Subject: Palletizing robot for our hire fleet

Hello,

We hire out end-of-line equipment to food and drink packers, mostly by the season. We want a four-axis palletizing robot of our own: it takes cartons from a conveyor, turns them about the vertical and stacks them on pallets. We would take 300 a year.

It must carry 30 kg at the tool flange, gripper included, at 1850 mm from its turning axis. It should swing at least 140° either way from straight ahead, and make a 90° swing with full load at full reach in 1.5 s. It should come back to a place within 1 mm, and the tool face must stay level within 0.5° everywhere, because our cartons are often open.

Our grippers fit ISO 9409-1-100-6-M8. They need air through a 6 mm hose, 24 V at 2 A, and six signals. The foot goes on our 420 mm square plinths, on four M16 anchors at 300 mm centres; connectors may overhang at the back. Our van crane lifts 250 kg. The control cabinet, on 380 V three-phase, is a separate order, so your work ends at the connectors.

The halls are damp and dusty, and the robot runs two shifts. We need IP54. It works in fenced cells under ISO 10218.

Hirers are not gentle. They run machines into the end of their travel, and cartons tear off any cable that hangs in the way. When an axis overruns, only something cheap should be damaged. One fitter with hand tools should be able to change a motor on site and have the robot placing cartons again within half a day.

The arm without its cabinet should cost us no more than €12,000.

Regards,
Fleet purchasing

---

**45 kg at full stretch**

The tool load is 30 kg, and I allow 15 kg for the wrist with its turning drive. I put the shoulder 200 mm ahead of the turning axis and the tool's axis 165 mm ahead of the wrist pivot. That leaves 1485 mm for the arms. Two equal arms of 790 mm span it with 140° between them: 2 × 790 × sin 70° = 1485 mm.

The shoulder then holds 45 × 9.81 × 1.485 = 656 N m for the load and wrist, and the links' own weight adds about 400, so about 1060 N m standing still. A 10 N m motor through 145.6:1 gives 1456 N m, or about 1160 after losses. That is 91 % used, and it settles the arms' material. Nine more kilograms at the middle of the forearm would take the rest, and iron weighs over two and a half times as much as aluminium. Both arms and the wrist housing are therefore hollow A356 castings. Base, turret, elbow plate and rods are iron, which is cheaper and stiffer.

The elbow motor could stand at the shoulder and drive the forearm through a crank and rod. That takes about 15 kg of motor and reducer off the elbow, some 110 N m at the shoulder, but costs another crank, rod and set of bearings. I put the motor on the forearm's root instead. The elbow holds 45 × 9.81 × 0.79 = 349 N m, about 385 with the forearm, against 585 N m from 4.6 N m through 161:1.

All four reducers are cycloidal. Their own bearings carry the links, so no driven joint needs a second set. One arc minute of lost motion, usual for this type, is 0.54 mm at full reach.

**Keeping the carton level**

A motor at the wrist pivot would keep the tool level, but it means a fifth motor, reducer and driver, and an angle that a fitter can set wrongly. I use two parallelograms that share a plate at the elbow. The rear rod ties the plate to a strut on the turret; the front rod ties the wrist to the plate. Each rod is 790 mm between its eyes, like its arm.

The load sits 165 mm ahead of the pivot, so the rods hold 45 × 9.81 × 0.165 = 73 N m. The front lever is 173 mm forward and 182 mm up, which points 46° above the horizontal. A forearm at that angle would lay the rod in line with its lever. I stop the forearm at 30° up, where 71 mm of lever remains and the rod carries 1.0 kN. Downward it stops at 100°, before the rod meets the lower arm's head.

The level is not adjusted at assembly, so the pivot and dowel bores carry position tolerances of 0.05 to 0.11 mm. The pins on the plate overhang and tilt under load, so the rods hang there on spherical plain bearings. Double-row ball bearings at the other ends guide the rods.

**Turning with the cables inside**

A motor on the turning axis would be the simplest drive, but then eleven leads must go round the outside, where cartons catch them. I use a hollow reducer with a 38 mm bore tube through it, and stand the motor 135 mm behind the axis. Its 30-tooth pinion drives a 105-tooth gear; with the reducer's 36.75:1 that makes 128.6:1, or 117°/s at 2500 rpm. The leads twist 160° over at least 0.48 m, 333° a metre, and torsion cable for 360° is available.

For the swing I take an inertia of about 250 kg m²: 154 from the 45 kg at 1.85 m, about 50 from the motor's rotor and the gears through their ratios, and the rest from the links. The peak torque of 2450 N m brings that to 2 rad/s in 0.2 s, so 90° takes about 1 s.

From the turret seven of the leads loop into the lower arm; the other four go to the turning and shoulder motors. Those for the wrist cross the elbow and the wrist pivot in corrugated conduit, held by a gland at each end. In the base all eleven are clipped to a plate under the deck, with slack behind the lid, so the lid comes off with its connectors wired.

**What gives way at the end of travel**

Rigid stops would pass the blow to a casting or a reducer. Each driven axis except the tool's ends on a screwed-in steel pin in a polyurethane sleeve. A 23.9 mm shank of S355 yields fully at 355 × 23.9³ / 6 = 0.81 kN m. The turret's 500 J at full speed and reach bends its pin by about 0.6 rad, and a fitter screws in a new one.

One longer pin on the forearm also protects the levelling. It meets the elbow plate 113 mm above its seat and gives way at 0.9 kN m about the elbow. With the rear rod's shortest lever, 179 mm, that is 5 kN in the rod, whose knee yields at 8 kN.

**Castings for 300 a year**

Die-casting tools would not pay at this volume, and welded arms would need jigs and straightening. Sand casting suits the arms, turret, base, plate, strut, rods and wrist. It asks for 1.5° of draft on most walls, 2.5 mm on the main machined seats, and openings for the cores. In the arms most of those openings also let cables through. Related bores are cut in one set-up. Pins, stub, tube and flange are turned, and covers are laser cut. Motors, reducers, bearings and shaft seals are catalogue parts.

**Building and repairing it**

The base gets its tube and stop pin, then the turret with its reducer; the screws go in from below. Shoulder drive, strut, lower arm, forearm, elbow plate, wrist and rods follow, then cables and covers. The turning, shoulder and elbow motors unscrew from outside; for the last two the arm must be propped first, because the brake leaves with its motor. A steel prop that locks at any length, pinned to turret and forearm, must therefore go out with every robot, since a dead motor can leave the arm anywhere, even leaning so far back that it would fall backward. Its fixings and load are still to be worked out for every pose. Afterwards an 8 mm pin through two reamed holes sets the zero of each of these axes, and a fork gauge sets the tool's. Four M10 threads in the turret take eyebolts for the crane.

**Against the brief**

- 30 kg at 1850 mm: not shown yet. Standing still, the shoulder needs 91 % of its rated torque, but the links' 400 N m and the losses are estimates. That margin is thin, so the links are to be weighed and the motor's effective torque over the hardest cycle worked out; above 10 N m it needs a larger motor. Then its heating over a working shift is to be tested.
- Swing of 140° each way: met, 160°.
- 90° in 1.5 s: open. By calculation the swing takes about 1 s, which leaves 0.5 s for settling. I estimate that 1 kN sideways, a little more than full acceleration brings, bends the arm by 5 to 8 mm; how long it then swings, and how gently it must start and stop, has to be worked out, and settling is to be tested.
- 1 mm repeatability: to be tested.
- Level within 0.5°: to be tested. I estimate 0.28° at worst, with the lower arm well back and the forearm high.
- Tool flange: met. Threads, pin hole, 63 mm recess and 125 mm rim follow the standard; with a rim of 120 mm, a gripper could centre only in the recess. The tool's fork gauge reaches 13.5 mm further in at the rim than at the wrist housing.
- Gripper supplies: met, with an air fitting and an eight-pole socket at the wrist, rated for just the 2 A asked.
- Plinth and anchors: met. The foot is 364 mm square, and the connectors reach 292 mm behind the axis.
- 250 kg: to be weighed. The design figure is 190 kg; adding up the groups gives nearer 218.
- IP54: partly missed. The base's covers have gaskets, and so have the arms', where bare sheet would let water in to the jacketed leads and an earth terminal. The gasket at the shoulder is a whole disc, stuck to both halves of the split cover, so it closes their seam too, all but 1 mm on each side of the grommet, which the seal for the leads there must cover. The base's stop pin has a threaded hole that opens into the connector box, where thread locker alone would seal it. An O-ring round the pin closes its seat at the top, because a longer boss below would bar the way to the cable clips. Water can still enter the lower arm by its two cable openings, whose grommets are wider than the leads in them. Each lead needs a seal of its own there, but at the shoulder they lie less than half a millimetre apart, so their places and bends have to be worked out anew. The order texts for motors, plugs, conduit glands and the tool socket name no protection class yet, and must ask for at least IP54. Then the whole is to be tested.
- Cables out of the way: partly missed. Loops at shoulder, elbow and wrist remain outside. Each needs a guard that keeps cartons off; its shape has to be worked out over the whole travel, and its weight against the shoulder's thin margin.
- Cheap damage on overrun: to be tested by driving into the stops. The pins are meant to bend first, but the load on their seats, the arm's stop teeth and the reducers is still to be compared with what those bear, and the dent in the lower arm's side wall, which two of them strike, is not worked out.
- ISO 10218: brakes and hard stops are in place; the assessment with cabinet and fence is still to be done.
- Motor change in half a day: missed so far at shoulder and elbow, where it isn't safe until the prop's fixings and load are worked out. The other two motors' change is to be timed.
- Two-shift life: to be tested, once the life of reducers and bearings has been calculated for that use.
- €12,000: not costed; parts and hours must be priced before release. Passive levelling, the direct elbow, sand castings and catalogue drives serve it.

Two weak spots remain. At the shoulder's peak torque I estimate 3900 N m of tipping on the turning bearing, which allows 3920. An estimate that close proves nothing: the moment must be worked out for every pose, and the shoulder's peak torque limited to suit. And the elbow has its whole range only while the lower arm leans 25° to 50° forward, because the levelling rods limit the forearm. The controller must limit both axes together, so that belongs in the cabinet's order.

The model that follows doesn't yet have the prop, the seals round the lower arm's leads or the cable guards. I won't release the robot to you until all three are in.

design.py (build123d, millimetres) builds the pieces and their assembly, and ends with product, the parts list, where each made piece names the folder of its shop programs. Its other words: bodies: what moves as one, the first standing still; joins: how the copies of a body hold; joints: a tree, each at 0 in the pose drawn; loops: pins that close a linkage; couples: gears, screws, belts and cables; cables: drawn only; order: each copy with the way it comes from, and how far; show: about six seconds of the product at work; stands: false if it is held, hung or bolted down; mounted: what a wall, door or bench holds; yearly: how many are made in a year; spec: the ratings, loads, sizes and flows of such a product; drives: what moves each axis; tools: tool points with their payload; unit: two parts of one bought reducer or screw; tolerances: datums, sizes and fits that matter, by piece. Part 1 of 5:

FILE: design.py
"""Four-axis palletizing robot, 30 kg at 1850 mm: a direct-driven elbow, and two parallelograms that keep the wrist level."""
import math
from functools import cache
from typing import NamedTuple

from build123d import *


# ---------------------------------------------------------------- skeleton
# Links are drawn in the arm's plane: X forward, Y up, Z across (the product's y).
SHOULDER_AHEAD, SHOULDER_HIGH = 200, 530
LINK = 790  # both arms and both rods, from pivot to pivot
ARM_ANGLE, FOREARM_ANGLE = 94, -7.5  # from the horizontal, as it stands
REAR_LEVER, FRONT_LEVER = (-397, 194), (173, 182)  # rod pins, from shoulder or elbow and from elbow or wrist pivot
WRIST_AHEAD, FLANGE_DROP = 165, 165  # J4 axis and flange face, from the wrist pivot
ARM_ZONE, ROD_ZONE, LEVER_ZONE, DOWEL_ZONE = 0.11, 0.08, 0.06, 0.05  # position tolerances of the bores that set the parallelograms' sides

DRAFT = 1.5  # on cast walls, unless another is given
STOCK = 2.5  # machining allowance
LEAD = 0.5  # lead-in of bores and shaft ends
TIGHT = 0.03  # off an N7 seat for a bearing's outer ring


class Thread(NamedTuple):
    d: float
    pitch: float
    clear: float  # clearance hole
    head: float  # ISO 4762 head
    key: float

    @property
    def core(self):
        return round(self.d - self.pitch + 0.01, 1)


M3, M4, M5, M6 = Thread(3, 0.5, 3.4, 5.5, 2.5), Thread(4, 0.7, 4.5, 7, 3), Thread(5, 0.8, 5.5, 8.5, 4), Thread(6, 1, 6.6, 10, 5)
M8, M10, M12, M10_FINE = Thread(8, 1.25, 9, 13, 6), Thread(10, 1.5, 11, 16, 8), Thread(12, 1.75, 13.5, 18, 10), Thread(10, 1, 11, 14, 5)
M16_FINE, M25_FINE = Thread(16, 1.5, 16.2, 19, 0), Thread(25, 1.5, 25.2, 30, 0)  # entry threads of panel sockets and glands


class Bolts(NamedTuple):
    """A bolt circle; deep is the tapped depth."""
    thread: Thread
    count: int
    pcd: float
    length: float
    deep: float
    start: float = 0


class Reducer(NamedTuple):
    """Cycloidal reducer; lip, front, back, spigot and length are depths behind the output face."""
    case_d: float
    pilot_d: float
    out_d: float
    bore: float
    lip: float
    front: float
    back: float
    spigot: float
    length: float
    sunk: float  # depth of the case screws' counterbores
    crank_r: float
    input_r: float
    face_ring: float  # bore of the O-ring in the output face
    case_bolts: Bolts
    out_bolts: Bolts


class Motor(NamedTuple):
    """Servo motor with brake and absolute encoder."""
    frame: float
    length: float
    pilot_d: float
    pilot: float
    flange: float
    shaft_d: float
    shaft: float
    bolts: Bolts
    end_screw: Thread
    socket: float  # power socket, behind the flange
    encoder_side: float  # where the encoder's socket lies, from the power socket


class Bearing(NamedTuple):
    bore: float
    od: float
    width: float


class Taper(NamedTuple):
    """The inside of a taper roller bearing, from its data sheet."""
    cone: float
    cup: float
    corner: float
    roller: float
    count: int
    angle: float
    lean: float
    apex: float
    along: float


class Circlip(NamedTuple):
    """DIN 472."""
    bore: float
    thick: float
    groove: float
    slot: float
    band: float


class Eye(NamedTuple):
    """A rod's eye. From its near face: the lip that the outer ring stops on, and the floor of the lip's bore."""
    r: float
    wide: float
    bearing: Bearing
    clip: Circlip
    lip: float
    lip_d: float
    floor: float

    @property
    def seat(self):
        return self.bearing.od - TIGHT / 2  # a light press

    @property
    def groove(self):
        return self.lip + self.bearing.width


# ---------------------------------------------------------------- drives
RV1 = Reducer(260, 216, 180, 71, 11, 11, 66, 76, 90, 11, 70, 42, 118, Bolts(M10, 12, 238, 60, 19, 15), Bolts(M12, 9, 142, 40, 20))  # RV-120C class
RV2 = Reducer(221, 186, 160, 30, 6, 20, 45, 65, 80, 0, 46, 12, 100, Bolts(M10, 16, 204, 40, 18), Bolts(M12, 12, 124, 40, 21))  # RV-125N class
RV3 = Reducer(183, 151, 130, 30, 6, 8, 30.5, 55, 69.5, 6.5, 38, 11, 60, Bolts(M6, 16, 168, 30, 16), Bolts(M10, 9, 86, 35, 17))  # RV-60N class
RV4 = Reducer(152, 124, 105, 24, 1.5, 25, 45, 54, 62, 6.5, 29, 9, 60, Bolts(M6, 12, 137, 25, 13.5, 15), Bolts(M8, 6, 82, 20, 16, 15))  # RV-20E class
DOWEL, DOWEL_DEEP = (6, 16), 10  # one clocks each reducer's case, and one its carrier
DIAMOND = (5.95, 4.4, 1, 6.016)  # the reducers' diamond pin: over its two lands, across them, their width, and its p6 shank. It takes up 0.15 along the radius, and leaves the centring to the pilot
# Grease goes in on a reducer's motor side, and leaves through its carrier, inside the face O-ring, by a drilling between two screws: its radius and direction
OUTLETS, OUTLET_D = {RV1: (50, 100), RV2: (40, 105), RV3: (20, 100)}, 8
BOLTS_130, BOLTS_80 = Bolts(M8, 4, 145, 25, 16, 45), Bolts(M5, 4, 90, 20, 13.5, 45)
MOTOR1 = Motor(130, 227, 110, 5, 12, 22, 57, BOLTS_130, M6, 140, 180)
MOTOR2 = Motor(130, 207, 110, 5, 12, 22, 45, BOLTS_130, M6, 115, 90)
MOTOR3 = Motor(130, 142, 110, 5, 12, 22, 45, BOLTS_130, M6, 64, 180)
MOTOR4 = Motor(80, 175, 70, 3, 8, 19, 35, BOLTS_80, M5, 118, 0)
MODULE, PINION_TEETH, GEAR_TEETH = 2, 30, 105  # J1 input stage
GEAR_CENTRES = MODULE * (PINION_TEETH + GEAR_TEETH) / 2
HUB_D = 35  # input gears, under their lip seals
INPUT_SEAL, WRIST_INPUT_SEAL, TUBE_SEAL = Bearing(35, 52, 7), Bearing(35, 70, 8), Bearing(45, 62, 8)
GEAR_BEARING = Bearing(60, 78, 10)  # the centre gear stands on one in the reducer's carrier; a second one steadies it from the turret
WAVE = (68, 77.5, 0.8, 2)  # wave washer over the second: bore, outside, sheet, working height. It takes up 1 mm of error either way
GEAR_BEARING_SEAT = GEAR_BEARING.od + 0.02  # H7: the outer ring slides in, only the turning inner ring is pressed
PLUG_DEEP = 11  # thread of grease nipples and drain plugs
MOTOR_RING, RING_GAP = (104, 3), 2.3  # O-ring under the J1 motor's pilot, squeezed 23 %
WASHERS = {M10: (10.5, 20, 2), M12: (13, 24, 2.5)}  # ISO 7089, under screws that bear on aluminium
COPPER_RINGS = {M5: (5.2, 9, 1), M6: (6.2, 10, 1)}  # DIN 7603, under screws that pass a grease room's wall

# ---------------------------------------------------------------- pivots
# Each rod is guided by a double-row bearing at one end. At the elbow plate, whose pins overhang and tilt under load, a spherical plain bearing cannot be pried
ROD_BEARING, ROD_CLIP = Bearing(17, 40, 17.5), Circlip(40, 1.75, 42.5, 1.85, 3.9)  # 3203-2RS
BALL_JOINT, JOINT_CLIP, BALL_D, BALL_WIDE = Bearing(17, 30, 10), Circlip(30, 1.2, 31.4, 1.3, 3), 25, 14  # GE 17 to ISO 12240-1
TIP_BEARING, TIP_CLIP, TIP_SEAL = Bearing(25, 47, 15), Circlip(47, 1.75, 49.5, 1.85, 4.4), Bearing(30, 47, 7)  # 32005
HUB_BEARING, HUB_CLIP, HUB_SEAL = Bearing(30, 62, 17.25), Circlip(62, 2, 65, 2.15, 5.5), Bearing(40, 62, 7)  # 30206
TAPERS = {TIP_BEARING: Taper(15, 11.5, 0.6, 5.2, 19, 15.996, 13.995, -65.17, 74.429), HUB_BEARING: Taper(16, 14, 1, 7.5, 16, 13.856, 11.927, -100.123, 111.295)}
OPEN_EYE, BLIND_EYE = Eye(27, 26, ROD_BEARING, ROD_CLIP, 3, 35, 0), Eye(25.5, 24, BALL_JOINT, JOINT_CLIP, 8.5, 25, 3)
SPACER_D, SHORT_SPACER = 22, 5
PIN_WASHER, LEVER_WASHER = (13, 30, 6), (17, 30, 3)  # DIN 7349 under the pins' nuts; ISO 7089 between the spacer and the wrist's aluminium

# ---------------------------------------------------------------- end stops, zeroing and clips
STOP_D, STOP_SEAT, STOP_TIP = 24, 60, 18  # a steel pin that bends before its seat or a casting gives: shank, depth in its seat, M10 end
STOP_FREE, LONG_STOP_FREE = 84, 110
STOP_HEAD, STOP_SLEEVE_D, STOP_SOCKET, STOP_BOSS_R = 6, 32, (8, 6), 28  # its head keeps a polyurethane sleeve on
STOP_RING, STOP_RING_SEAT = (23, 3), (28.5, 4)  # O-ring round the J1 pin, whose hole opens into the connector box: squeezed 23 %, and shut in by the sleeve
GAUGE_D, GAUGE_DEEP = 8, 12  # an axis is zeroed with a pin through two reamed holes, one in each link
CLIP_BORE, FOREARM_CLIP_BORE, ELBOW_CLIP_BORE = 20, 15, 14  # P-clips
CLIP_LEG, CLIP_BAND, CLIP_BOSS_R, CLIP_DEEP = 9, 2.5, 8, 10  # from the screw to the bore; band with its lining; the boss under it and its thread
CLIP_REACH = CLIP_BORE / 2 + CLIP_LEG

# ---------------------------------------------------------------- harness
POWER, SIGNAL = 0, 1  # the inlets


class Lead(NamedTuple):
    """A cable or hose: its inlet and its place there, its place in the J1 tube, and the direction of its lane in the arm's and the forearm's bundle."""
    d: float
    inlet: int
    slot: tuple
    in_tube: tuple
    in_arm: float = 0
    in_forearm: float = 0

    def lane(self, bore, degrees):
        return polar((bore - self.d) / 2, degrees)


J1_POWER, J2_POWER = Lead(10, POWER, (6, -5.5), (6.5, -8.5)), Lead(10, POWER, (-6, -5.5), (-5.5, -9.5))
J3_POWER, J4_POWER = Lead(8, POWER, (-6, 6), (-4, 11.5), 235), Lead(7, POWER, (3, 6), (-11, 5.5), 157, 227)
J1_SIGNAL, J2_SIGNAL = Lead(6, SIGNAL, (-3.5, -6), (13, -1)), Lead(6, SIGNAL, (-7, 0), (-12.5, -2.5))
J3_SIGNAL, J4_SIGNAL = Lead(6, SIGNAL, (3.5, -6), (5, 12), 304), Lead(6, SIGNAL, (-3.5, 6), (-1.5, -0.5), 96, 122)
TOOL_AIR, TOOL_SIGNAL, ARM_EARTH_LEAD = Lead(6, SIGNAL, (7, 0), (11, 6.5), 359, 332), Lead(5, SIGNAL, (3.5, 6), (6, 1), 47, 47), Lead(3.6, POWER, (10, 3), (1.5, 5.5))
LEADS = (J1_POWER, J2_POWER, J3_POWER, J4_POWER, J1_SIGNAL, J2_SIGNAL, J3_SIGNAL, J4_SIGNAL, TOOL_AIR, TOOL_SIGNAL, ARM_EARTH_LEAD)
CONDUIT_D, GLAND_HIGH, GLAND_IN, GLAND_BORE = 21.2, 36, 9, 16.5  # corrugated conduit NW 17 across elbow and wrist, and the glands that hold it and its four leads
GASKET, GASKET_GAP = 3, 2.1  # closed-cell foam under floor plate, lid and all covers, squeezed 30 %

# ---------------------------------------------------------------- across the arm's plane
J2_MOTOR_Z, J3_MOTOR_Z = -50, -48
SKIRT_Z, HUB_Z, OUTPUT_Z = 70, 73, 78  # reducer housings end, the lower arm's hubs begin, output faces
REAR_ROD_Z, FRONT_ROD_Z = 104, 68.5
EYE_STACK = OPEN_EYE.groove + SHORT_SPACER  # from a rod's near face to what clamps it
BALL_Z = EYE_STACK - SHORT_SPACER - BALL_WIDE  # and to the ball of its joint

# ---------------------------------------------------------------- base
FOOT, FOOT_TOP, FOOT_RELIEF, FOOT_PAD, PAD_TOP, BASE_PARTING = 364, 22, 3, 66, 26, 18
ANCHOR_D, ANCHOR_PITCH, FOOT_DOWEL, JACK_AT = 18, 300, (126, 167), 170
CONE_R, NECK_R, NECK_HIGH, BASE_TOP, BASE_WALL = 157, 135, 203, 214, 8
J1_FACE, DECK_UNDER, DECK_R = 210, 186, 92  # the J1 carrier's seat, and the deck under it
BOX_END, BOX_WIDE, BOX_TOP, BOX_RIM, BOX_BLEND = 257, 180, 177, 15, 6
BOX_MOUTH = (BOX_WIDE - 2 * BOX_RIM, BOX_TOP - BASE_PARTING - 2 * BOX_RIM, 12)
STOP_X, STOP_PAD, STOP_BOSS_LOW = 175, 180, 102  # the J1 stop pin stands on the box's roof
RIB_THICK, RIB_LOW = 32, 135  # across the box's roof, under the stop pin
J1_OUTLET_Z, OUTLET_RIB = 194, 20  # the drilling's height, and the width of the rib that it runs in
J1_GAUGE, GAUGE_POST_R = (160, 77), 10
BOX_DIMPLE = (116, 152, 5)  # x, z and size of the blind hole in the box's near side
LID_THICK, LID_SCREWS = 4, [(y, z) for y in (-81, 0, 81) for z in (27, 168)]
TUBE_D, TUBE_BORE, TUBE_TOP, TUBE_COLLAR = 45, 38, 368, (48, 16)
TUBE_BUSH = (33, 48, 4, 12)  # in both mouths of the tube, shut in by the relief plate and the entry seal: bore, flange, its thickness, shank
FLOOR_D, FLOOR_RECESS, FLOOR_SEAT, FLOOR_OPEN, FLOOR_BOLTS = 330, 332, 7.5, 304, Bolts(M4, 8, 318, 10, 8, 22.5)  # a plate shuts the cone from below; its gasket fills the recess
RELIEF_BOLTS = Bolts(M5, 4, 80, 30, 10, 45)  # under the deck
EARTH_AT, BASE_EARTH, EARTH_DEEP = (-25, 72), (-40, 154), 10  # on the lid and on the rib; tapped depth

# ---------------------------------------------------------------- turret
TURRET_Z = J1_FACE + RV1.back
RIM_R, RIM_TOP, DRUM_R, DRUM_TOP, ROOF_TOP = 150, 297, 134, 355, 362
GEAR_FLOOR, GEAR_ROOF, GEAR_ROOM_R, SUMP_Z = 306, 346, 125, 293  # gear room
GEAR_BOSS_D, GEAR_BEARING_Z = 104, 334
TUBE_SEAL_Z = GEAR_BEARING_Z + GEAR_BEARING.width + WAVE[3]
INPUT_BEARING_Z = J1_FACE + RV1.spigot - 7.5
PEDESTAL_R, PINION_ROOM_R, MOTOR_PAD, MOTOR_PAD_Z, J1_MOTOR_Z = 44, 35, 142, 350, 378
ENTRY_D, ENTRY_BORE, ENTRY_BOLTS = 74, 50, Bolts(M4, 4, 62, 12, 9, 45)  # the boss round the tube's top, level with the motor's pad
HOUSING_R, HOUSING_FACE, HOUSING_DOME_R, HOUSING_FLOOR = 125, -34, 102, -26
BRACKET_NEAR, BRACKET_FAR, WEB_NEAR = -36, 65, -14
LUGS, LUG_WIDE, LUG_HIGH = ((-68, 168), (118, 142)), 24, 22  # lifting lugs on the rim: x, reach in y
LUG_Z = (TURRET_Z + RIM_TOP) / 2 + 2
EYEBOLTS = [(x, side * (reach - LUG_WIDE / 2)) for x, reach in LUGS for side in (-1, 1)]  # M10, blanked off once the arm is bolted down
DOG_IN, DOG_OUT, DOG_WIDE, DOG_LOW = 156, 190, 36, 220
DOG_ROOT, DOG_ROOT_TOP, RIM_HOLES = (168, 64), 300, (152, 19, 6)  # the pad on the rim that the dog hangs from: reach and width; place and size of its two holes
WEB_HOLE, LUG_HOLE = (113, 388, 12), (227, 393, 8)  # in the bracket's web, and in the lug under the housing
RIB_FOOT, RIB_FOOT_NEAR = ((152, 357, 4), (127, 330, 4), (102, 338, 4), (102, 357, 4)), -60  # where the bracket's front rib spreads onto the drum
BRACE = ((174, 411), (198, 399), 8)  # a thin rib from that one to the housing: middle, end, width
DRUM_BOSS, DRUM_LEDGE = (66, 323, 24, 32, -125), (19, 300, 66, 14, -141)  # on the drum's near side: x, z, width, height, reach in y
BAND_HOLE = (170, 48, 8)  # in the J1 reducer's case: direction, depth behind the output face, size
GUSSET_TOP, GUSSET_CLIP = 455, (57, -46)  # the clip of the J1 and J2 cables
REAR_LUG, REAR_LUG_R, REAR_LUG_HALF, REAR_LUG_FAR = 155, 166, 13, 69  # on the shoulder housing
BUFFER, BUFFER_AT = (25, 20), (152, 56)  # on that lug; the lower arm's dog meets it while the stop pin bends
J2_STOP, J2_STOP_BOSS = (131, 191), -22  # the stop pin, which a tooth on the hub meets 3 degrees past each end of the range; the back of its boss
STRUT_ANGLE, STRUT_Z, STRUT_HALF, EAR_Z = 117.5, 84, (18, 24), 52
STRUT_FOOT, STRUT_TOE = (338, 378), 70  # along the strut from its eye, and across it toward the shoulder
STRUT_SCREWS = ((STRUT_FOOT[0], 0), (STRUT_FOOT[1], 0), (STRUT_FOOT[1], 22 - STRUT_TOE))
STRUT_DOWELS, STRUT_DOWEL = ((sum(STRUT_FOOT) / 2, 0), (STRUT_FOOT[1], -STRUT_TOE)), (10, 30)
EAR_DOWEL_DEEP = STRUT_DOWEL[1] / 2 + 2
STRUT_DIAMOND = (9.97, 8, 2.5, 10.02)  # the toe's dowel takes up 0.06 along the line between the two
STRUT_FOOT_R, EAR_R, TOE_R, EAR_DEEP = 26, 20, 14, 21
CLIP_AT = (0, 60.5, 458)  # the cable clip on the ear
STRUT_FAR = REAR_ROD_Z + OPEN_EYE.lip - SHORT_SPACER
J1_NIPPLE, J1_DRAIN_Z, J1_DRAIN_Y = (40, -88), 307, -52
J2_NIPPLE = (-79, 0)

# ---------------------------------------------------------------- lower arm
ARM_NEAR, ARM_FAR, ARM_WALL, ARM_EDGE = 76, (152, 130), 10, 12  # the far side leans in from shoulder to elbow
ARM_RIM, WINDOW_RIM, ARM_OUTLET_Z = 16, (150, 84), 93  # the far wall is thicker round its openings; height of the grease outlets
ARM_HUB_R, ARM_HEAD_R, ARM_ROOT_HALF, ARM_NECK_HALF = 112, 100, 85, 68
ARM_PORT_X, ARM_PORT_D = 625, 46  # its grommet is 52 across
ARM_DOG, DOG_STEP, ARM_DIMPLE = (133, 170, 42, 42), (18, 5), (178, 5)  # from, to, wide, near face; the step in that face; place and size of the blind hole over it
ARM_TEETH = ((191, 1, 40, 58), (51, -1, 22, 51))  # on the hub's rim, for J2's forward and rear stop: the face's direction, the side of it that the tooth lies on, its width at the tip and at the root
TOOTH_REACH, TOOTH_Z = 138, (92, 118)
J2_GAUGE, J2_GAUGE_ARM = (124, 208), 80  # in the first tooth's heel, clear of the stop's blow; it meets the turret's hole with the arm at that angle to the horizontal
J3_GAUGE, J3_GAUGE_OPEN = (105, 208), 70  # about the elbow; it meets the forearm's hole with that angle between the arms
DOG_PAD, ARM_EARTH = (70, 192, 96), -42  # from, to and top of the thick wall under the dog; earth screw on the hub's floor
HUB_FLOOR, HUB_OPENING, HUB_COVER_D, HUB_COVER_BOLTS = 100, 152, 184, Bolts(M4, 6, 168, 10, 8, 30)
ARM_CLIP = (33, -CLIP_REACH, HUB_FLOOR + STOCK + 10)  # top of the boss for the clip that holds the shoulder's cable loop
WINDOW_CLIP, WINDOW_CLIP_Z = (30, 10), (92, -27)  # a clip under each cable window, from its middle; top of its boss in lower arm and forearm
STUB_Z, STUB_PILOT, STUB_FLANGE, STUB_BOLTS = 134, 112, (150, 12), Bolts(M6, 8, 132, 18, 15, 22.5)
WINDOW, COVER, COVER_SCREWS, COVER_THICK = (96, 36), (136, 58), (118, 28), 2  # far side
ARM_WINDOWS, FOREARM_WINDOWS, GLAND_AT = (300, 530), (220, 530), 15  # a gland stands off its window's middle, away from the clip

# ---------------------------------------------------------------- forearm
FOREARM_HALF, FOREARM_WALL, ROOT_R, TIP_R, FOREARM_SWEEP = 46, 7, 94, 40, 4200
ROOT_FLOOR, TIP_HALF, TIP_CUP = -24, 47.5, 23  # grease room's floor, the tip's faces and its bearings' backs
J3_SEAT, J3_NIPPLE = OUTPUT_Z - RV3.back, (-74, 0)
# Two stop pins stand on the far side, level with the reducer's seat. Each meets a flank of the lower arm, 3 and 5 degrees past J3's range. The long one also meets the
# elbow plate, when the forearm points 32 degrees above or 101 below the horizontal, and gives way there at 0.9 kN m, well under what rear rod and strut bear
J3_STOP_R, J3_STOPS, J3_BOSS_R = 125, (169, 8), 28  # the tail's pin and the long one; their bosses are solid
J3_TAIL = ((J3_BOSS_R, -18), (13, -44))  # radius and near face of the tail, round the seat and round the thread behind it
ELBOW_CLIP = (-110, -35)  # under the root, for the J3 cables: direction and z

# ---------------------------------------------------------------- elbow plate
PLATE_NEAR, PLATE_FAR, PLATE_WEB, PLATE_RIM, PLATE_BOSS_R = 148, 172, 8, 9, 28
PLATE_HUB_R, PLATE_HUB_NEAR, PLATE_HUB_FAR, PLATE_CLIP_Z = 46, 147, 208, 173.25
PLATE_BOSS_FAR, NUT_SEAT = 174, 34  # spot faces under the pins' washers
PLATE_TAIL, PLATE_TAIL_R = 253, 14  # it hangs behind the lower arm, in the way of the forearm's stop pin
PLATE_HOLE = (47, 67, 12)
PLATE_RIB, PLATE_RIB_FAR = ((-26, 30), (24, 30), (25, 68, 30), (159, 189), (150, 200), (0, 64, 30)), 206  # behind the front leg, which the front rod's overhang bends
CAP_THICK, CAP_BOLTS = 5, Bolts(M4, 4, 77, 12, 10, 45)

# ---------------------------------------------------------------- rods
ROD_KNEE, KNEE_R, RIB_PITCH = (205, 137), 130, 62
LATTICE_START = 140  # from the blind eye to the first pocket
REAR_ROD_WIDE, REAR_ROD_THICK, ROD_CHORD = 34, 22, 8  # the knee yields at 8 kN; the forearm's stop pin gives way at 5
ROD_POCKETS = (4, 10)  # depth on the near side, and on the far side
FRONT_ROD_DEEP, FRONT_ROD_THICK = (24, 35), 18  # at the wrist, at the plate

# ---------------------------------------------------------------- wrist
CUP_R, CUP_TOP, CUP_BAND, CHEEK_IN, CHEEK_OUT, CHEEK_R, LEVER_R = 76, -22, -79, 49.5, 63, 40, 37
J4_FACE, J4_MOTOR_Y, CUP_FLOOR, CUP_ROOF = -150, -50, -53, -70
CUP_BOTTOM = J4_FACE + RV4.back
CHEEK_FACE, CUP_BLEND = 64.5, 45
LEVER_FAR = FRONT_ROD_Z + OPEN_EYE.lip - SHORT_SPACER - LEVER_WASHER[2]
LEVER_NEAR = CHEEK_IN - 1.5
PIVOT_CAP_D, PIVOT_CAP, PIVOT_BOLTS = 80, 7, Bolts(M5, 4, 48, 20, CHEEK_FACE - CHEEK_IN, 45)
J4_SOCKET_OUT, J4_SOCKET_PITCH, PLUG_WAY = 47, 36, 26  # the motor's sockets look at two holes in the tall cheek, which the plugs pass
SHELF, SHELF_FAR, SHELF_HOLES = ((126, 202), (6, 22)), 91, (139, 188, 78)  # on the tall cheek: x of the gripper's air port and of its socket, their z
GLAND_LUG, GLAND_LUG_SIZE, GLAND_Z = (62, -35), (14, 40), 100  # on the tall cheek; its gland holds the conduit at the pivot's axis: place, thickness and width
J4_NIPPLE_Y, J4_NIPPLE_LONG = -77, 26  # between the cheeks
J4_GAUGE, J4_GAUGE_Y = (6, 8), -95  # a fork gauge enters the far side of the cup and of the flange: diameter and depth of its holes
WELL_DRAIN = (8, 17)  # through the tall cheek, level with the floor of the motor's well: diameter and depth
TOOL_SPIGOT = (50, 3)  # into the J4 carrier
TOOL_D, TOOL_RECESS, TOOL_PIN, TOOL_BOLTS = 125, (63, 6), (8, 9, 30), Bolts(M8, 6, 100, 0, 12)  # rim, threads, recess and pin hole to ISO 9409-1-100-6-M8

FRONT = (Align.CENTER, Align.CENTER, Align.MIN)
SIDE = Plane((0, 0, 0), x_dir=(-1, 0, 0), z_dir=(0, 1, 0))  # the arm's plane in the product's frame
SHOULDER = Vector(SHOULDER_AHEAD, SHOULDER_HIGH)
ANCHOR = SHOULDER + REAR_LEVER


def polar(r, degrees):
    return Vector(r, 0).rotate(Axis.Z, degrees)


def facing(z, x=0.0, y=0.0, up=1):
    """A face at height z that looks along +Z (up=1) or -Z (up=-1)."""
    return Plane((x, y, z), x_dir=(1, 0, 0), z_dir=(0, 0, up))


def bolt_circle(bolts):
    return PolarLocations(bolts.pcd / 2, bolts.count, bolts.start)


def standing(z, at, up=1):
    """A face at height z over a point of the plane."""
    return facing(z, at.X, at.Y, up)


def dowel_at(bolts):
    """The dowel of a bolt circle stands between its first two screws."""
    return polar(bolts.pcd / 2, bolts.start + 180 / bolts.count)


def radial(r, degrees, z, x=0.0):
    """A face that looks away from an axis."""
    return Plane(polar(r, degrees) + (x, 0, z), x_dir=(0, 0, 1), z_dir=polar(1, degrees))


def cast_wall(at, degrees, z, parting=0.0):
    """A place on a drafted wall: at lies on the wall's outline, which looks that way."""
    out, lean = polar(1, degrees), math.tan(math.radians(DRAFT))
    return Plane(Vector(at) - out * lean * abs(z - parting) + (0, 0, z), x_dir=polar(1, degrees - 90), z_dir=out + (0, 0, math.copysign(lean, z - parting)))


# ---------------------------------------------------------------- features
def broken(*points):
    """A turned profile through (r, z); a third number chamfers that corner."""
    line = []
    for before, (r, z, *edge), after in zip(points[-1:] + points, points, points[1:] + points):
        if not edge:
            line.append((r, z))
            continue
        for other in (before, after):
            run = math.hypot(other[0] - r, other[1] - z)
            line.append((r + (other[0] - r) * edge[0] / run, z + (other[1] - z) * edge[0] / run))
    return tuple(line)


def contour(points):
    """A closed outline through (x, y); a third number rounds that corner."""
    with BuildSketch() as outline:
        Polygon(*[p[:2] for p in points], align=None)
        for x, y, radius in (p for p in points if len(p) == 3):
            fillet(outline.vertices().sort_by_distance((x, y, 0))[0], radius)
    return outline.face()


@cache
def turned(points):
    """A body of revolution about Z."""
    with BuildPart() as body:
        revolve(Plane.XZ * contour(points), Axis.Z)
    return body.part


def drawn(outline, near, far, parting, edge=0.0, draft=DRAFT):
    """A cast block: its outline lies on the parting, its walls lean in toward near and far."""
    outline = outline if outline.normal_at().Z > 0 else -outline
    with BuildPart() as block:
        for end in (z for z in (near, far) if z != parting):
            half = Solid.extrude_taper(outline, (0, 0, abs(end - parting)), draft)
            if half.center().Z < 0:
                half = half.mirror(Plane.XY)
            if edge:
                half = half.fillet(edge, half.faces().sort_by(Axis.Z)[-1].edges())
            add(Pos(0, 0, parting) * (half if end > parting else half.mirror(Plane.XY)))
    return block.part


def disc(r, at=(0, 0)):
    return Face(Wire.make_circle(r, Plane(Vector(at))))


def bored(d, deep, lead=LEAD):
    """A seat with its lead-in, at the present locations."""
    add(turned(((0, 0), (d / 2 + lead, 0), (d / 2, -lead), (d / 2, -deep), (0, -deep))), mode=Mode.SUBTRACT)


def drilled(d, deep):
    """A blind hole that ends in the drill's point."""
    add(turned(((0, 0), (d / 2, 0), (d / 2, -deep), (0, -deep - 0.3 * d))), mode=Mode.SUBTRACT)


def drill_depth(thread, deep):
    return deep + 3 * thread.pitch


def tapped(thread, deep):
    drilled(thread.core, drill_depth(thread, deep))
    sunk(thread.d, deep)


def sunk(d, deep):
    """A plain hole or counterbore with a flat floor."""
    Cylinder(d / 2, deep, align=(Align.CENTER, Align.CENTER, Align.MAX), mode=Mode.SUBTRACT)


def clip_groove(clip):
    Cylinder(clip.groove / 2, clip.slot, align=FRONT, mode=Mode.SUBTRACT)


def motor_seat(motor):
    """Pilot bore and tapped holes for a servo motor's flange."""
    bored(motor.pilot_d, motor.pilot + 1)
    with bolt_circle(motor.bolts):
        tapped(motor.bolts.thread, motor.bolts.deep)


def reducer_seat(rv):
    """Spigot bore, tapped holes and dowel hole for a reducer's case."""
    bored(rv.pilot_d, rv.spigot - rv.back + 2, 1)
    with bolt_circle(rv.case_bolts):
        tapped(rv.case_bolts.thread, rv.case_bolts.deep)
    with Locations(dowel_at(rv.case_bolts)):
        drilled(DOWEL[0], DOWEL_DEEP)


def stop_seat():
    bored(STOP_D, STOP_SEAT)
    with Locations((0, 0, -STOP_SEAT)):
        tapped(M10, STOP_TIP + 3)


class Outlet(NamedTuple):
    """A grease outlet: a hole in the carrier's seat meets a drilling from the outside, which a plug shuts."""
    mouth: Plane
    deep: float
    plug: Plane
    long: float


def outlet(rv, seat, z, outside, x=0.0):
    r, degrees = OUTLETS[rv]
    return Outlet(standing(seat, polar(r, degrees) + (x, 0), 1 if seat > z else -1), abs(seat - z), radial(outside, degrees, z, x), outside - r + 2)


def drill_outlet(way_out):
    with Locations(way_out.mouth):
        drilled(OUTLET_D, way_out.deep)
    with Locations(way_out.plug):
        drilled(M10_FINE.core, way_out.long)
        sunk(M10_FINE.d, PLUG_DEEP)


def outlet_rib(rv, low, high, start, end, x=0.0):
    """The metal that a core leaves round an outlet's drilling."""
    with Locations(Pos(x, 0, low) * Rot(Z=OUTLETS[rv][1]) * Pos(start, 0)):
        Box(end - start, OUTLET_RIB, high - low, align=(Align.MIN, Align.CENTER, Align.MIN), mode=Mode.SUBTRACT)


def rod_eye(eye):
    """Seat for a bearing between a lip and a circlip, from the rod's far face."""
    bored(eye.seat, eye.wide - eye.lip)
    sunk(eye.lip_d, eye.wide - eye.floor)
    with Locations((0, 0, eye.groove - eye.wide)):
        clip_groove(eye.clip)


def clip_boss(face):
    return face.location * turned(((0, 0), (CLIP_BOSS_R - 1, 0), (CLIP_BOSS_R, -14), (0, -14)))


def cover_screws():
    return GridLocations(*COVER_SCREWS, 2, 2)


# ---------------------------------------------------------------- base
@cache
def base_body():
    with BuildPart() as body:
        with BuildSketch(mode=Mode.PRIVATE) as foot:
            RectangleRounded(FOOT, FOOT, 12)
        add(drawn(foot.face(), FOOT_RELIEF, FOOT_TOP, BASE_PARTING))
        with BuildSketch(mode=Mode.PRIVATE) as pads:
            with GridLocations(FOOT - FOOT_PAD, FOOT - FOOT_PAD, 2, 2):
                RectangleRounded(FOOT_PAD, FOOT_PAD, 12)
        for pad in pads.faces():
            add(drawn(pad, 0, PAD_TOP, BASE_PARTING))
        add(turned(((0, FOOT_TOP - 1), (CONE_R + 12, FOOT_TOP - 1), (CONE_R + 12, FOOT_TOP), (CONE_R, FOOT_TOP, 10), (NECK_R, NECK_HIGH, 7),
                    (RV1.out_d / 2 + 14, BASE_TOP - 3), (RV1.out_d / 2 + 11, BASE_TOP), (0, BASE_TOP))))
        # connector box, cast on
        with BuildSketch(mode=Mode.PRIVATE) as box:
            with Locations((BOX_END / 2 + 30, 0)):
                RectangleRounded(BOX_END, BOX_WIDE + 4, 15)
        add(drawn(box.face(), BASE_PARTING, BOX_TOP, BASE_PARTING, edge=8, draft=1))
        fillet([edge for edge in body.edges(Select.NEW) if edge.center().Z > FOOT_TOP + 1], BOX_BLEND)
        split(bisect_by=Plane.YZ.offset(BOX_END), keep=Keep.BOTTOM)
        add(drawn(disc(STOP_BOSS_R, (STOP_X, 0)), BOX_TOP - 2, STOP_PAD, BOX_TOP - 2, draft=20))
        add(drawn(disc(GAUGE_POST_R + 1, J1_GAUGE), BOX_TOP - BASE_WALL, BASE_TOP, BOX_TOP - BASE_WALL))
    return body.part


@cache
def base_room():
    """The cored inside: cone and box are one room, open below and behind."""
    high, middle = BOX_TOP - BASE_PARTING, (BOX_TOP + BASE_PARTING) / 2
    with BuildPart() as room:
        add(turned(((0, -1), (CONE_R - BASE_WALL + 3, -1), (NECK_R - BASE_WALL + 1, NECK_HIGH - BASE_WALL, 8), (DECK_R + 8, NECK_HIGH - BASE_WALL, 5),
                    (DECK_R, DECK_UNDER - STOCK, 3), (0, DECK_UNDER - STOCK))))
        with BuildSketch(Plane.YZ.offset(DECK_R + 10)):
            with Locations((0, middle + 1)):
                RectangleRounded(BOX_WIDE - 2 * BASE_WALL - 2, high - 2 * BASE_WALL - 2, 8)
        extrude(amount=BOX_END - 18 - DECK_R - 10)
        with BuildSketch(Plane.YZ.offset(BOX_END - 20)):
            with Locations((0, middle)):
                RectangleRounded(*BOX_MOUTH)
        extrude(amount=25)
        with Locations((STOP_X, 0, RIB_LOW)):
            Box(RIB_THICK, BOX_WIDE, BOX_TOP - RIB_LOW, align=FRONT, mode=Mode.SUBTRACT)
        with Locations((STOP_X, 0, 0)):
            add(turned(((0, STOP_BOSS_LOW), (STOP_BOSS_R - 10, STOP_BOSS_LOW), (STOP_BOSS_R, RIB_LOW), (STOP_BOSS_R, BOX_TOP), (0, BOX_TOP))), mode=Mode.SUBTRACT)
        outlet_rib(RV1, DECK_UNDER - STOCK, NECK_HIGH, DECK_R - 5, CONE_R)
    return room.part


FOOT_DOWELS = [(sx * FOOT_DOWEL[0], sy * FOOT_DOWEL[1]) for sx in (-1, 1) for sy in (-1, 1)]
BOX_FACE, FLOOR_FACE = Plane.YZ.offset(BOX_END), facing(FLOOR_SEAT, up=-1)
BASE_EARTH_FACE = Plane((STOP_X + RIB_THICK / 2, *BASE_EARTH), x_dir=(0, 1, 0), z_dir=(1, 0, 0))
J1_STOP_FACE, J1_OUTLET = facing(STOP_PAD, STOP_X), outlet(RV1, J1_FACE, J1_OUTLET_Z, NECK_R + 2)
J1_DOWEL_FACE = Plane(facing(J1_FACE, up=-1).location * standing(0, dowel_at(RV1.out_bolts), -1).location)
DIMPLE_FACE = Plane((BOX_DIMPLE[0], -BOX_WIDE / 2, BOX_DIMPLE[1]), x_dir=(1, 0, 0), z_dir=(0, -1, 0))


def make_base():
    with BuildPart() as base:
        add(base_body())
        add(base_room(), mode=Mode.SUBTRACT)
        with Locations(facing(PAD_TOP)):
            with GridLocations(ANCHOR_PITCH, ANCHOR_PITCH, 2, 2):
                sunk(ANCHOR_D, PAD_TOP)
            with Locations(*FOOT_DOWELS):
                sunk(8, PAD_TOP)
            with GridLocations(2 * JACK_AT, 2 * JACK_AT, 2, 2):
                sunk(M6.d, PAD_TOP)  # for jacking screws, while it is shimmed
        with Locations(facing(BASE_TOP)):
            bored(RV1.out_d, BASE_TOP - J1_FACE)
            sunk(TUBE_D, BASE_TOP - DECK_UNDER)
            with bolt_circle(RV1.out_bolts):
                sunk(M12.clear, BASE_TOP - DECK_UNDER)
        with Locations(facing(DECK_UNDER - STOCK, up=-1)):
            sunk(2 * DECK_R + 10, STOCK)
        with Locations(facing(DECK_UNDER, up=-1)):
            bored(TUBE_D, 2, 1)
            with bolt_circle(RELIEF_BOLTS):
                tapped(M5, RELIEF_BOLTS.deep)
        with Locations(facing(FLOOR_SEAT)):
            sunk(FLOOR_RECESS, FLOOR_SEAT)
        with Locations(FLOOR_FACE), bolt_circle(FLOOR_BOLTS):
            tapped(M4, FLOOR_BOLTS.deep)
        with Locations(BOX_FACE), Locations(*LID_SCREWS):
            tapped(M5, 9)
        with Locations(J1_STOP_FACE):
            stop_seat()
            sunk(*STOP_RING_SEAT)
        with Locations(J1_DOWEL_FACE):
            drilled(DOWEL[0], DOWEL_DEEP)
        drill_outlet(J1_OUTLET)
        with Locations(facing(BASE_TOP, *J1_GAUGE)):
            drilled(GAUGE_D, GAUGE_DEEP)
        with Locations(DIMPLE_FACE):
            drilled(BOX_DIMPLE[2], BOX_DIMPLE[2])
        with Locations(BASE_EARTH_FACE):
            tapped(M5, EARTH_DEEP)
    return base.part


# ---------------------------------------------------------------- turret
def strut_point(along, across=0.0):
    """A point on the strut, in the arm's plane, from its eye toward its foot."""
    return ANCHOR - polar(along, STRUT_ANGLE) + polar(across, STRUT_ANGLE + 90)


def strut_foot(heel_r):
    """The foot's outline, and that of its seat; the strut's eye is the origin and the foot lies toward -X."""
    first, last = STRUT_FOOT
    return contour(((heel_r - first, heel_r, heel_r - 1), (-last - heel_r, heel_r, heel_r - 1), (-last - TOE_R, -STRUT_TOE - TOE_R, TOE_R - 1), (TOE_R - 4 - last, -STRUT_TOE - TOE_R, TOE_R - 1),
                    (heel_r - first, 4 - heel_r, heel_r - 1)))


STRUT_SCREW_AT, STRUT_DOWEL_AT = ([strut_point(*at) for at in places] for places in (STRUT_SCREWS, STRUT_DOWELS))
SHOULDER_FACE = SIDE * Pos(SHOULDER)
J2_STOP_AT, J2_GAUGE_AT = polar(*J2_STOP), polar(J2_GAUGE[0], J2_GAUGE[1] + J2_GAUGE_ARM)
BUFFER_FACE = Plane(SHOULDER_FACE * cast_wall(polar(BUFFER_AT[0], REAR_LUG) + polar(REAR_LUG_HALF, REAR_LUG - 90), REAR_LUG - 90, BUFFER_AT[1]).location)
GUSSET_CLIP_FACE = Plane(SIDE.location * cast_wall((GUSSET_CLIP[0], GUSSET_TOP), 90, GUSSET_CLIP[1]).location)


@cache
def turret_bracket():
    """In the arm's plane: the shoulder housing, the bracket under it, and the strut's ear."""
    with BuildPart() as bracket:
        add(drawn(contour((tuple(SHOULDER + polar(HOUSING_R - 2, -55))[:2], tuple(SHOULDER)[:2], (78, 540), (48, 470, 30), (48, 350), (118, 350), (118, 318))),
                  BRACKET_NEAR, BRACKET_FAR, 0, edge=3))
        with BuildSketch(mode=Mode.PRIVATE) as bay:
            Polygon((155, 364), (66, 364), (66, 452), (150, 452), (230, 415), align=None)
            with Locations(SHOULDER):
                Circle(HOUSING_R + 4, mode=Mode.SUBTRACT)
            fillet(bay.vertices(), 7)
        add(drawn(bay.face(), BRACKET_NEAR, WEB_NEAR, BRACKET_NEAR, edge=5), mode=Mode.SUBTRACT)
        add(drawn(bay.face(), 2, BRACKET_FAR, BRACKET_FAR, edge=5), mode=Mode.SUBTRACT)
        add(drawn(contour(((46, 345), (74, 345), (74, GUSSET_TOP, 8), (46, GUSSET_TOP, 8))), -58, 0, 0, edge=4))  # gusset
        with BuildSketch(mode=Mode.PRIVATE) as rib:
            with BuildLine():
                bow = CenterArc(SHOULDER, HOUSING_R - 9, -10, -45)
                Line(bow @ 1, bow @ 1 + (bow % 1) * 172)
                offset(amount=6)
            make_face()
        add(drawn(rib.face(), -46, 0, 0, edge=3))
        add(drawn(contour(RIB_FOOT), RIB_FOOT_NEAR, 0, 0, edge=2))
        with BuildSketch(mode=Mode.PRIVATE) as brace:
            SlotCenterPoint(*BRACE)
        add(drawn(brace.face(), BRACKET_NEAR - 5, 0, 0, edge=1.5))
        with Locations(SHOULDER):
            add(turned(((0, J2_MOTOR_Z), (HOUSING_DOME_R - 11, J2_MOTOR_Z), (HOUSING_DOME_R - 4, J2_MOTOR_Z + 3, 8), (HOUSING_DOME_R, HOUSING_FACE, 6),
                        (HOUSING_R - 1, HOUSING_FACE, 14), (HOUSING_R, 0), (HOUSING_R - 2, SKIRT_Z), (0, SKIRT_Z))))
            with Locations(Rot(0, 0, REAR_LUG)):
                add(drawn(contour(((HOUSING_R - 8, -REAR_LUG_HALF), (REAR_LUG_R, -REAR_LUG_HALF, 4), (REAR_LUG_R, REAR_LUG_HALF, 4), (HOUSING_R - 8, REAR_LUG_HALF))), -4, REAR_LUG_FAR, 0, edge=2))
            add(drawn(disc(STOP_BOSS_R, J2_STOP_AT), J2_STOP_BOSS, SKIRT_Z, 0))
            add(drawn(disc(GAUGE_POST_R + 2, J2_GAUGE_AT), 0, SKIRT_Z, 0))
        add(drawn(contour(((204, 392), (204, 368, 4), (238, 380, 4), (238, 410))), -4, 52, 0, edge=2))
        # ear for the strut
        with Locations(Pos(ANCHOR) * Rot(Z=STRUT_ANGLE)):
            add(drawn(strut_foot(EAR_R), EAR_Z, STRUT_Z, EAR_Z))
        add(drawn(contour(((60, 348), (-22, 348), (-54, 432), (-38, 456), (60, 456))), EAR_Z, BRACKET_FAR + 4, EAR_Z))
        add(drawn(contour(((-8, 450), (8, 450), (7, CLIP_AT[2] + 2), (-7, CLIP_AT[2] + 2))), EAR_Z, BRACKET_FAR + 4, EAR_Z))
    return bracket.part


def lug_section(x):
    with BuildSketch() as section:
        with Locations((-x, LUG_Z)):
            RectangleRounded(LUG_WIDE, LUG_HIGH, 4)
    return section.face()

@cache
def turret_body():
    with BuildPart() as body:
        add(turned(((0, TURRET_Z), (DRUM_R - 2, TURRET_Z), (DRUM_R, TURRET_Z + 2), (RIM_R, TURRET_Z + 3, 3), (RIM_R, RIM_TOP - 2, 5), (DRUM_R, RIM_TOP, 5),
                    (DRUM_R, DRUM_TOP, 9), (ENTRY_D / 2 + 1, ROOF_TOP, 5), (ENTRY_D / 2, J1_MOTOR_Z), (0, J1_MOTOR_Z))))
        with Locations((GEAR_CENTRES, 0, 0)):
            add(turned(((0, TURRET_Z + 2), (PEDESTAL_R + 7, TURRET_Z + 4, 3), (PEDESTAL_R + 7, RIM_TOP - 3, 4), (PEDESTAL_R, RIM_TOP - 2, 3),
                        (PEDESTAL_R, MOTOR_PAD_Z - 4), (PEDESTAL_R + 8, MOTOR_PAD_Z + 4), (0, MOTOR_PAD_Z + 4))))
        with Locations(SIDE):
            add(turret_bracket())
            ahead, behind = -GEAR_CENTRES + MOTOR_PAD / 2 + 1, -GEAR_CENTRES - MOTOR_PAD / 2 - 1
            pad = drawn(contour(((ahead, MOTOR_PAD_Z), (ahead, J1_MOTOR_Z + 5), (behind, J1_MOTOR_Z + 5), (behind, MOTOR_PAD_Z))), -MOTOR_PAD / 2, MOTOR_PAD / 2, 0)
            pad = pad.fillet(8, [e for e in pad.edges().filter_by(Axis.Y) if abs(e.center().Z) > 1])
            add(pad.split(Plane.XZ.offset(-J1_MOTOR_Z), Keep.TOP))
            for x, reach in LUGS:
                for side in (-1, 1):
                    root = side * (math.sqrt(DRUM_R ** 2 - x * x) - 20)
                    add(drawn(lug_section(x), root, side * reach, root, edge=2))
            add(drawn(lug_section(J1_GAUGE[0]), 10, J1_GAUGE[1] + LUG_WIDE / 2, 10, edge=2))
            add(drawn(contour(((DRUM_R - 12, TURRET_Z + 4), (DOG_IN, TURRET_Z + 4, 4), (DOG_IN, DOG_LOW - STOCK, 4), (DOG_OUT, DOG_LOW - STOCK, 4), (DOG_OUT, TURRET_Z, 8),
                               (DOG_ROOT[0], DOG_ROOT_TOP - 3, 4), (DRUM_R - 12, DOG_ROOT_TOP - 3))), -DOG_WIDE / 2, DOG_WIDE / 2, 0, edge=2))
            add(drawn(contour(((DRUM_R - 12, TURRET_Z + 2), (DOG_ROOT[0], TURRET_Z + 2, 4), (DOG_ROOT[0], DOG_ROOT_TOP, 4), (DRUM_R - 12, DOG_ROOT_TOP))), -DOG_ROOT[1] / 2, DOG_ROOT[1] / 2, 0, edge=2))
            add(drawn(disc(13, (-GEAR_CENTRES, J1_DRAIN_Z)), J1_DRAIN_Y, -20, -20))
            for x, z, wide, high, reach in (DRUM_BOSS, DRUM_LEDGE):
                with BuildSketch(mode=Mode.PRIVATE) as boss:
                    with Locations((-x, z)):
                        RectangleRounded(wide, high, min(wide, high) / 2 - 2)
                add(drawn(boss.face(), reach, -100, -100, edge=2))
    return body.part


@cache
def gear_room():
    """The cored room of the J1 gears."""
    with BuildPart() as room:
        mouth = RV1.pilot_d / 2 - STOCK
        add(turned(((0, TURRET_Z - 1), (mouth, TURRET_Z - 1), (mouth, TURRET_Z + 15), (mouth + 4, TURRET_Z + 19), (mouth + 4, GEAR_FLOOR), (GEAR_ROOM_R, GEAR_FLOOR + 2, 5),
                    (GEAR_ROOM_R, GEAR_ROOF, 6), (50, GEAR_ROOF + 4, 5), (48, GEAR_BEARING_Z - STOCK, 3), (22, GEAR_BEARING_Z - STOCK), (22, J1_MOTOR_Z + 1), (0, J1_MOTOR_Z + 1))))
        with Locations((GEAR_CENTRES, 0, 0)):
            add(turned(((0, SUMP_Z), (21, SUMP_Z, 4), (21, GEAR_FLOOR - 1), (PINION_ROOM_R, GEAR_FLOOR - 1, 3), (PINION_ROOM_R, J1_MOTOR_Z + 1), (0, J1_MOTOR_Z + 1))))
    return room.part


def grease_room(rv, floor, outer):
    """The cored room behind a reducer whose output face lies at OUTPUT_Z; the shoulder's has a skirt round the case."""
    seat, skirt, spigot = OUTPUT_Z - rv.back + STOCK, rv.case_d / 2 - 1, rv.pilot_d / 2 - STOCK
    under = OUTPUT_Z - rv.back - drill_depth(rv.case_bolts.thread, rv.case_bolts.deep) - 6
    mouth = ((0, SKIRT_Z + 1), (skirt, SKIRT_Z + 1), (skirt - 1, seat, 3)) if rv is RV2 else ((0, seat),)
    return turned((*mouth, (spigot, seat), (spigot, under, 3), (outer, under, 6), (outer, floor, 6), (38, floor, 3), (35, floor + STOCK), (0, floor + STOCK)))


def drive_seats(rv, motor, motor_z, floor, nipple):
    """Reducer seat, seal seat and motor seat on one axis, with the grease inlet."""
    with Locations(facing(OUTPUT_Z - rv.back)):
        reducer_seat(rv)
    with Locations(facing(floor + STOCK)):
        bored(INPUT_SEAL.od, INPUT_SEAL.width + STOCK, 1)
        sunk(HUB_D + 7, floor + STOCK - motor_z)
    with Locations(facing(motor_z, up=-1)):
        motor_seat(motor)
    with Locations(facing(motor_z, *nipple, -1)):
        sunk(M10_FINE.core, floor - motor_z + 4)
        sunk(M10_FINE.d, PLUG_DEEP)


LUG_TOP, ENTRY_FACE = LUG_Z + LUG_HIGH / 2, facing(J1_MOTOR_Z)
RIM_HOLE_FACES = [facing(TURRET_Z + 2, -RIM_HOLES[0], side * RIM_HOLES[1], -1) for side in (-1, 1)]
WEB_HOLE_FACE, LUG_HOLE_FACE = (Plane(SIDE.location * facing(z, *hole[:2], -1).location) for z, hole in ((WEB_NEAR, WEB_HOLE), (-4, LUG_HOLE)))
J1_DRAIN_FACE = Plane((GEAR_CENTRES, J1_DRAIN_Y, J1_DRAIN_Z), x_dir=(1, 0, 0), z_dir=(0, -1, 0))
J1_NIPPLE_FACE, DOG_FACE = facing(DRUM_TOP + 1, *J1_NIPPLE), facing(DOG_LOW, -(DOG_IN + DOG_OUT) / 2, up=-1)


def make_turret():
    with BuildPart() as turret:
        add(turret_body())
        add(gear_room(), mode=Mode.SUBTRACT)
        with Locations(facing(TURRET_Z, up=-1)):
            reducer_seat(RV1)
            sunk(RV1.pilot_d, 19)
        with Locations(facing(GEAR_BEARING_Z - STOCK, up=-1)):
            sunk(GEAR_BOSS_D, STOCK)
        with Locations(facing(GEAR_BEARING_Z, up=-1)):
            bored(GEAR_BEARING_SEAT, TUBE_SEAL_Z - GEAR_BEARING_Z)
        with Locations(facing(TUBE_SEAL_Z, up=-1)):
            bored(TUBE_SEAL.od, TUBE_SEAL.width)
        with Locations(ENTRY_FACE):
            sunk(ENTRY_BORE, J1_MOTOR_Z - TUBE_SEAL_Z)
            with bolt_circle(ENTRY_BOLTS):
                tapped(M4, ENTRY_BOLTS.deep)
        with Locations(facing(J1_MOTOR_Z, GEAR_CENTRES)):
            motor_seat(MOTOR1)
            sunk(MOTOR1.pilot_d, MOTOR1.pilot + RING_GAP)
        with Locations(J1_NIPPLE_FACE):
            Cylinder(9, 8, align=FRONT, mode=Mode.SUBTRACT)
            sunk(M10_FINE.d, PLUG_DEEP + 3)
        with Locations(DOG_FACE):
            Cylinder(DOG_WIDE, STOCK + 1, align=FRONT, mode=Mode.SUBTRACT)
        with Locations(CLIP_AT):
            Cylinder(13, 4, align=FRONT, mode=Mode.SUBTRACT)
        with Locations(Plane(CLIP_AT), GUSSET_CLIP_FACE):
            tapped(M5, CLIP_DEEP)
        with Locations(BUFFER_FACE):
            tapped(M6, 9)
        with Locations(*RIM_HOLE_FACES):
            sunk(RIM_HOLES[2], DOG_ROOT_TOP - TURRET_Z)
        with Locations(facing(LUG_TOP)):
            with Locations(*EYEBOLTS):
                sunk(M10.d, LUG_HIGH)
            with Locations(J1_GAUGE):
                sunk(GAUGE_D, LUG_HIGH)
        with Locations(WEB_HOLE_FACE):
            sunk(WEB_HOLE[2], 20)
        with Locations(LUG_HOLE_FACE):
            drilled(LUG_HOLE[2], GAUGE_DEEP)
        with Locations(J1_DRAIN_FACE):
            sunk(M10_FINE.core, -J1_DRAIN_Y - 10)
            sunk(M10_FINE.d, PLUG_DEEP)
        with Locations(SHOULDER_FACE):
            add(grease_room(RV2, HOUSING_FLOOR, HOUSING_R - 12), mode=Mode.SUBTRACT)
            with Locations(facing(SKIRT_Z)):
                bored(RV2.case_d + 3, SKIRT_Z - OUTPUT_Z + RV2.back)
                with Locations(J2_STOP_AT):
                    stop_seat()
                with Locations(J2_GAUGE_AT):
                    drilled(GAUGE_D, GAUGE_DEEP)
            drive_seats(RV2, MOTOR2, J2_MOTOR_Z, HOUSING_FLOOR, J2_NIPPLE)
        with Locations(SIDE.offset(STRUT_Z)):
            with Locations(*STRUT_SCREW_AT):
                tapped(M12, EAR_DEEP)
            with Locations(*STRUT_DOWEL_AT):
                bored(STRUT_DOWEL[0], EAR_DOWEL_DEEP)
    return turret.part


@cache
def strut_body():
    """Its eye at the origin, its foot toward -X."""
    with BuildPart() as body:
        with BuildSketch(mode=Mode.PRIVATE) as blade:
            Polygon((0, STRUT_HALF[0]), (-STRUT_FOOT[0], STRUT_HALF[1]), (-STRUT_FOOT[0], -STRUT_HALF[1]), (0, -STRUT_HALF[0]), align=None)
            Circle(OPEN_EYE.r - 1)
            fillet([v for v in blade.vertices() if 1 - STRUT_FOOT[0] < v.X < -1], 20)
        for outline in (blade.face(), strut_foot(STRUT_FOOT_R)):
            add(drawn(outline, STRUT_Z, STRUT_FAR, (STRUT_Z + STRUT_FAR) / 2))
        with BuildSketch(mode=Mode.PRIVATE) as flute:
            with Locations((-STRUT_FOOT[0] / 2 - 5, 0)):
                SlotOverall(STRUT_FOOT[0] - 110, 24)
        add(drawn(flute.face(), STRUT_FAR - 7, STRUT_FAR, STRUT_FAR, edge=3, draft=5), mode=Mode.SUBTRACT)
    return body.part


def make_strut():
    with BuildPart() as strut:
        add(strut_body())
        with Locations(facing(STRUT_Z, up=-1)):
            bored(ROD_BEARING.bore, STRUT_FAR - STRUT_Z)
        for places, d in ((STRUT_SCREWS, M12.clear), (STRUT_DOWELS, STRUT_DOWEL[0])):
            with Locations(*[facing(STRUT_FAR, -along, across) for along, across in places]):
                sunk(d, STRUT_FAR - STRUT_Z)
    return strut.part


# ---------------------------------------------------------------- lower arm
ARM_PARTING = (ARM_NEAR + ARM_FAR[1]) / 2
ARM_BACK = Plane((0, 0, ARM_FAR[0]), x_dir=(LINK, 0, ARM_FAR[1] - ARM_FAR[0]), z_dir=(ARM_FAR[0] - ARM_FAR[1], 0, LINK))
DOG_HOLE_FACE, DOG_HOLE = facing(ARM_DOG[3], ARM_DOG[0] + 13, 8, -1), (8, 12)
DOG_STEP_FACE = facing(ARM_DOG[3] + DOG_STEP[1], (ARM_DOG[0] + ARM_DOG[1]) / 2, DOG_STEP[0] - ARM_DOG[2] / 2, -1)
ARM_DIMPLE_FACE = facing(ARM_NEAR, ARM_DIMPLE[0], up=-1)
ARM_EARTH_FACE = facing(HUB_FLOOR + STOCK, ARM_EARTH)
ARM_HUBS = ((0, RV2, ARM_HUB_R), (LINK, RV3, ARM_HEAD_R))
ARM_OUTLETS = [outlet(rv, OUTPUT_Z, ARM_OUTLET_Z, r, x) for x, rv, r in ARM_HUBS]
ARM_DOWEL_FACES = [standing(OUTPUT_Z, dowel_at(rv.out_bolts) + (x, 0), -1) for x, rv, r in ARM_HUBS]
ARM_GAUGES = ((standing(TOOTH_Z[0], polar(*J2_GAUGE), -1), TOOTH_Z[1] - TOOTH_Z[0]), (standing(ARM_NEAR, polar(*J3_GAUGE) + (LINK, 0), -1), STUB_Z - ARM_NEAR))
ARM_CLIP_FACES = [Plane(ARM_CLIP), facing(WINDOW_CLIP_Z[0], ARM_WINDOWS[1] - WINDOW_CLIP[0], WINDOW_CLIP[1])]


def arm_outline(inset=0.0):
    with BuildSketch() as outline:
        Polygon((0, inset - ARM_ROOT_HALF), (LINK, inset - ARM_NECK_HALF), (LINK, ARM_NECK_HALF - inset), (0, ARM_ROOT_HALF - inset), align=None)
        Circle(ARM_HUB_R - inset)
        with Locations((LINK, 0)):
            Circle(ARM_HEAD_R - inset)
        fillet([v for v in outline.vertices() if 0 < v.X < LINK / 2 and abs(v.Y) > 1], 130 + inset)
        fillet([v for v in outline.vertices() if LINK / 2 < v.X < LINK and abs(v.Y) > 1], 30 + inset)
    return outline.face()


def arm_block(inset=0.0):
    edge = max(ARM_EDGE - inset, 5)
    with BuildPart() as block:
        add(drawn(arm_outline(inset), ARM_PARTING, ARM_FAR[0] + 5, ARM_PARTING))
        split(bisect_by=ARM_BACK.offset(-inset), keep=Keep.BOTTOM)
        fillet(block.faces().filter_by(ARM_BACK).edges(), edge)
        add(drawn(arm_outline(inset), ARM_NEAR + inset, ARM_PARTING, ARM_PARTING, edge=edge))
    return block.part


@cache
def arm_body():
    with BuildPart() as body:
        add(arm_block())
        for x, rv, r in ARM_HUBS:
            add(drawn(disc(r - ARM_EDGE - 2, (x, 0)), HUB_Z, ARM_NEAR, ARM_NEAR, draft=20))
        add(drawn(disc(STUB_FLANGE[0] / 2 + 5, (LINK, 0)), STUB_Z - 8, STUB_Z, STUB_Z - 8, draft=20))
        low, high, wide, near = ARM_DOG
        with BuildSketch(mode=Mode.PRIVATE) as dog:
            with Locations(((low + high) / 2, 0)):
                RectangleRounded(high - low, wide, 7)
        add(drawn(dog.face(), near, ARM_NEAR, ARM_NEAR, edge=3))
        for degrees, side, tip, root in ARM_TEETH:
            with Locations(Rot(Z=degrees)):
                add(drawn(contour(((ARM_HUB_R - 20, 0), (TOOTH_REACH, 0, 3), (TOOTH_REACH - 3, side * tip, 8), (ARM_HUB_R - 20, side * root))), *TOOTH_Z, ARM_PARTING, edge=2))
    return body.part
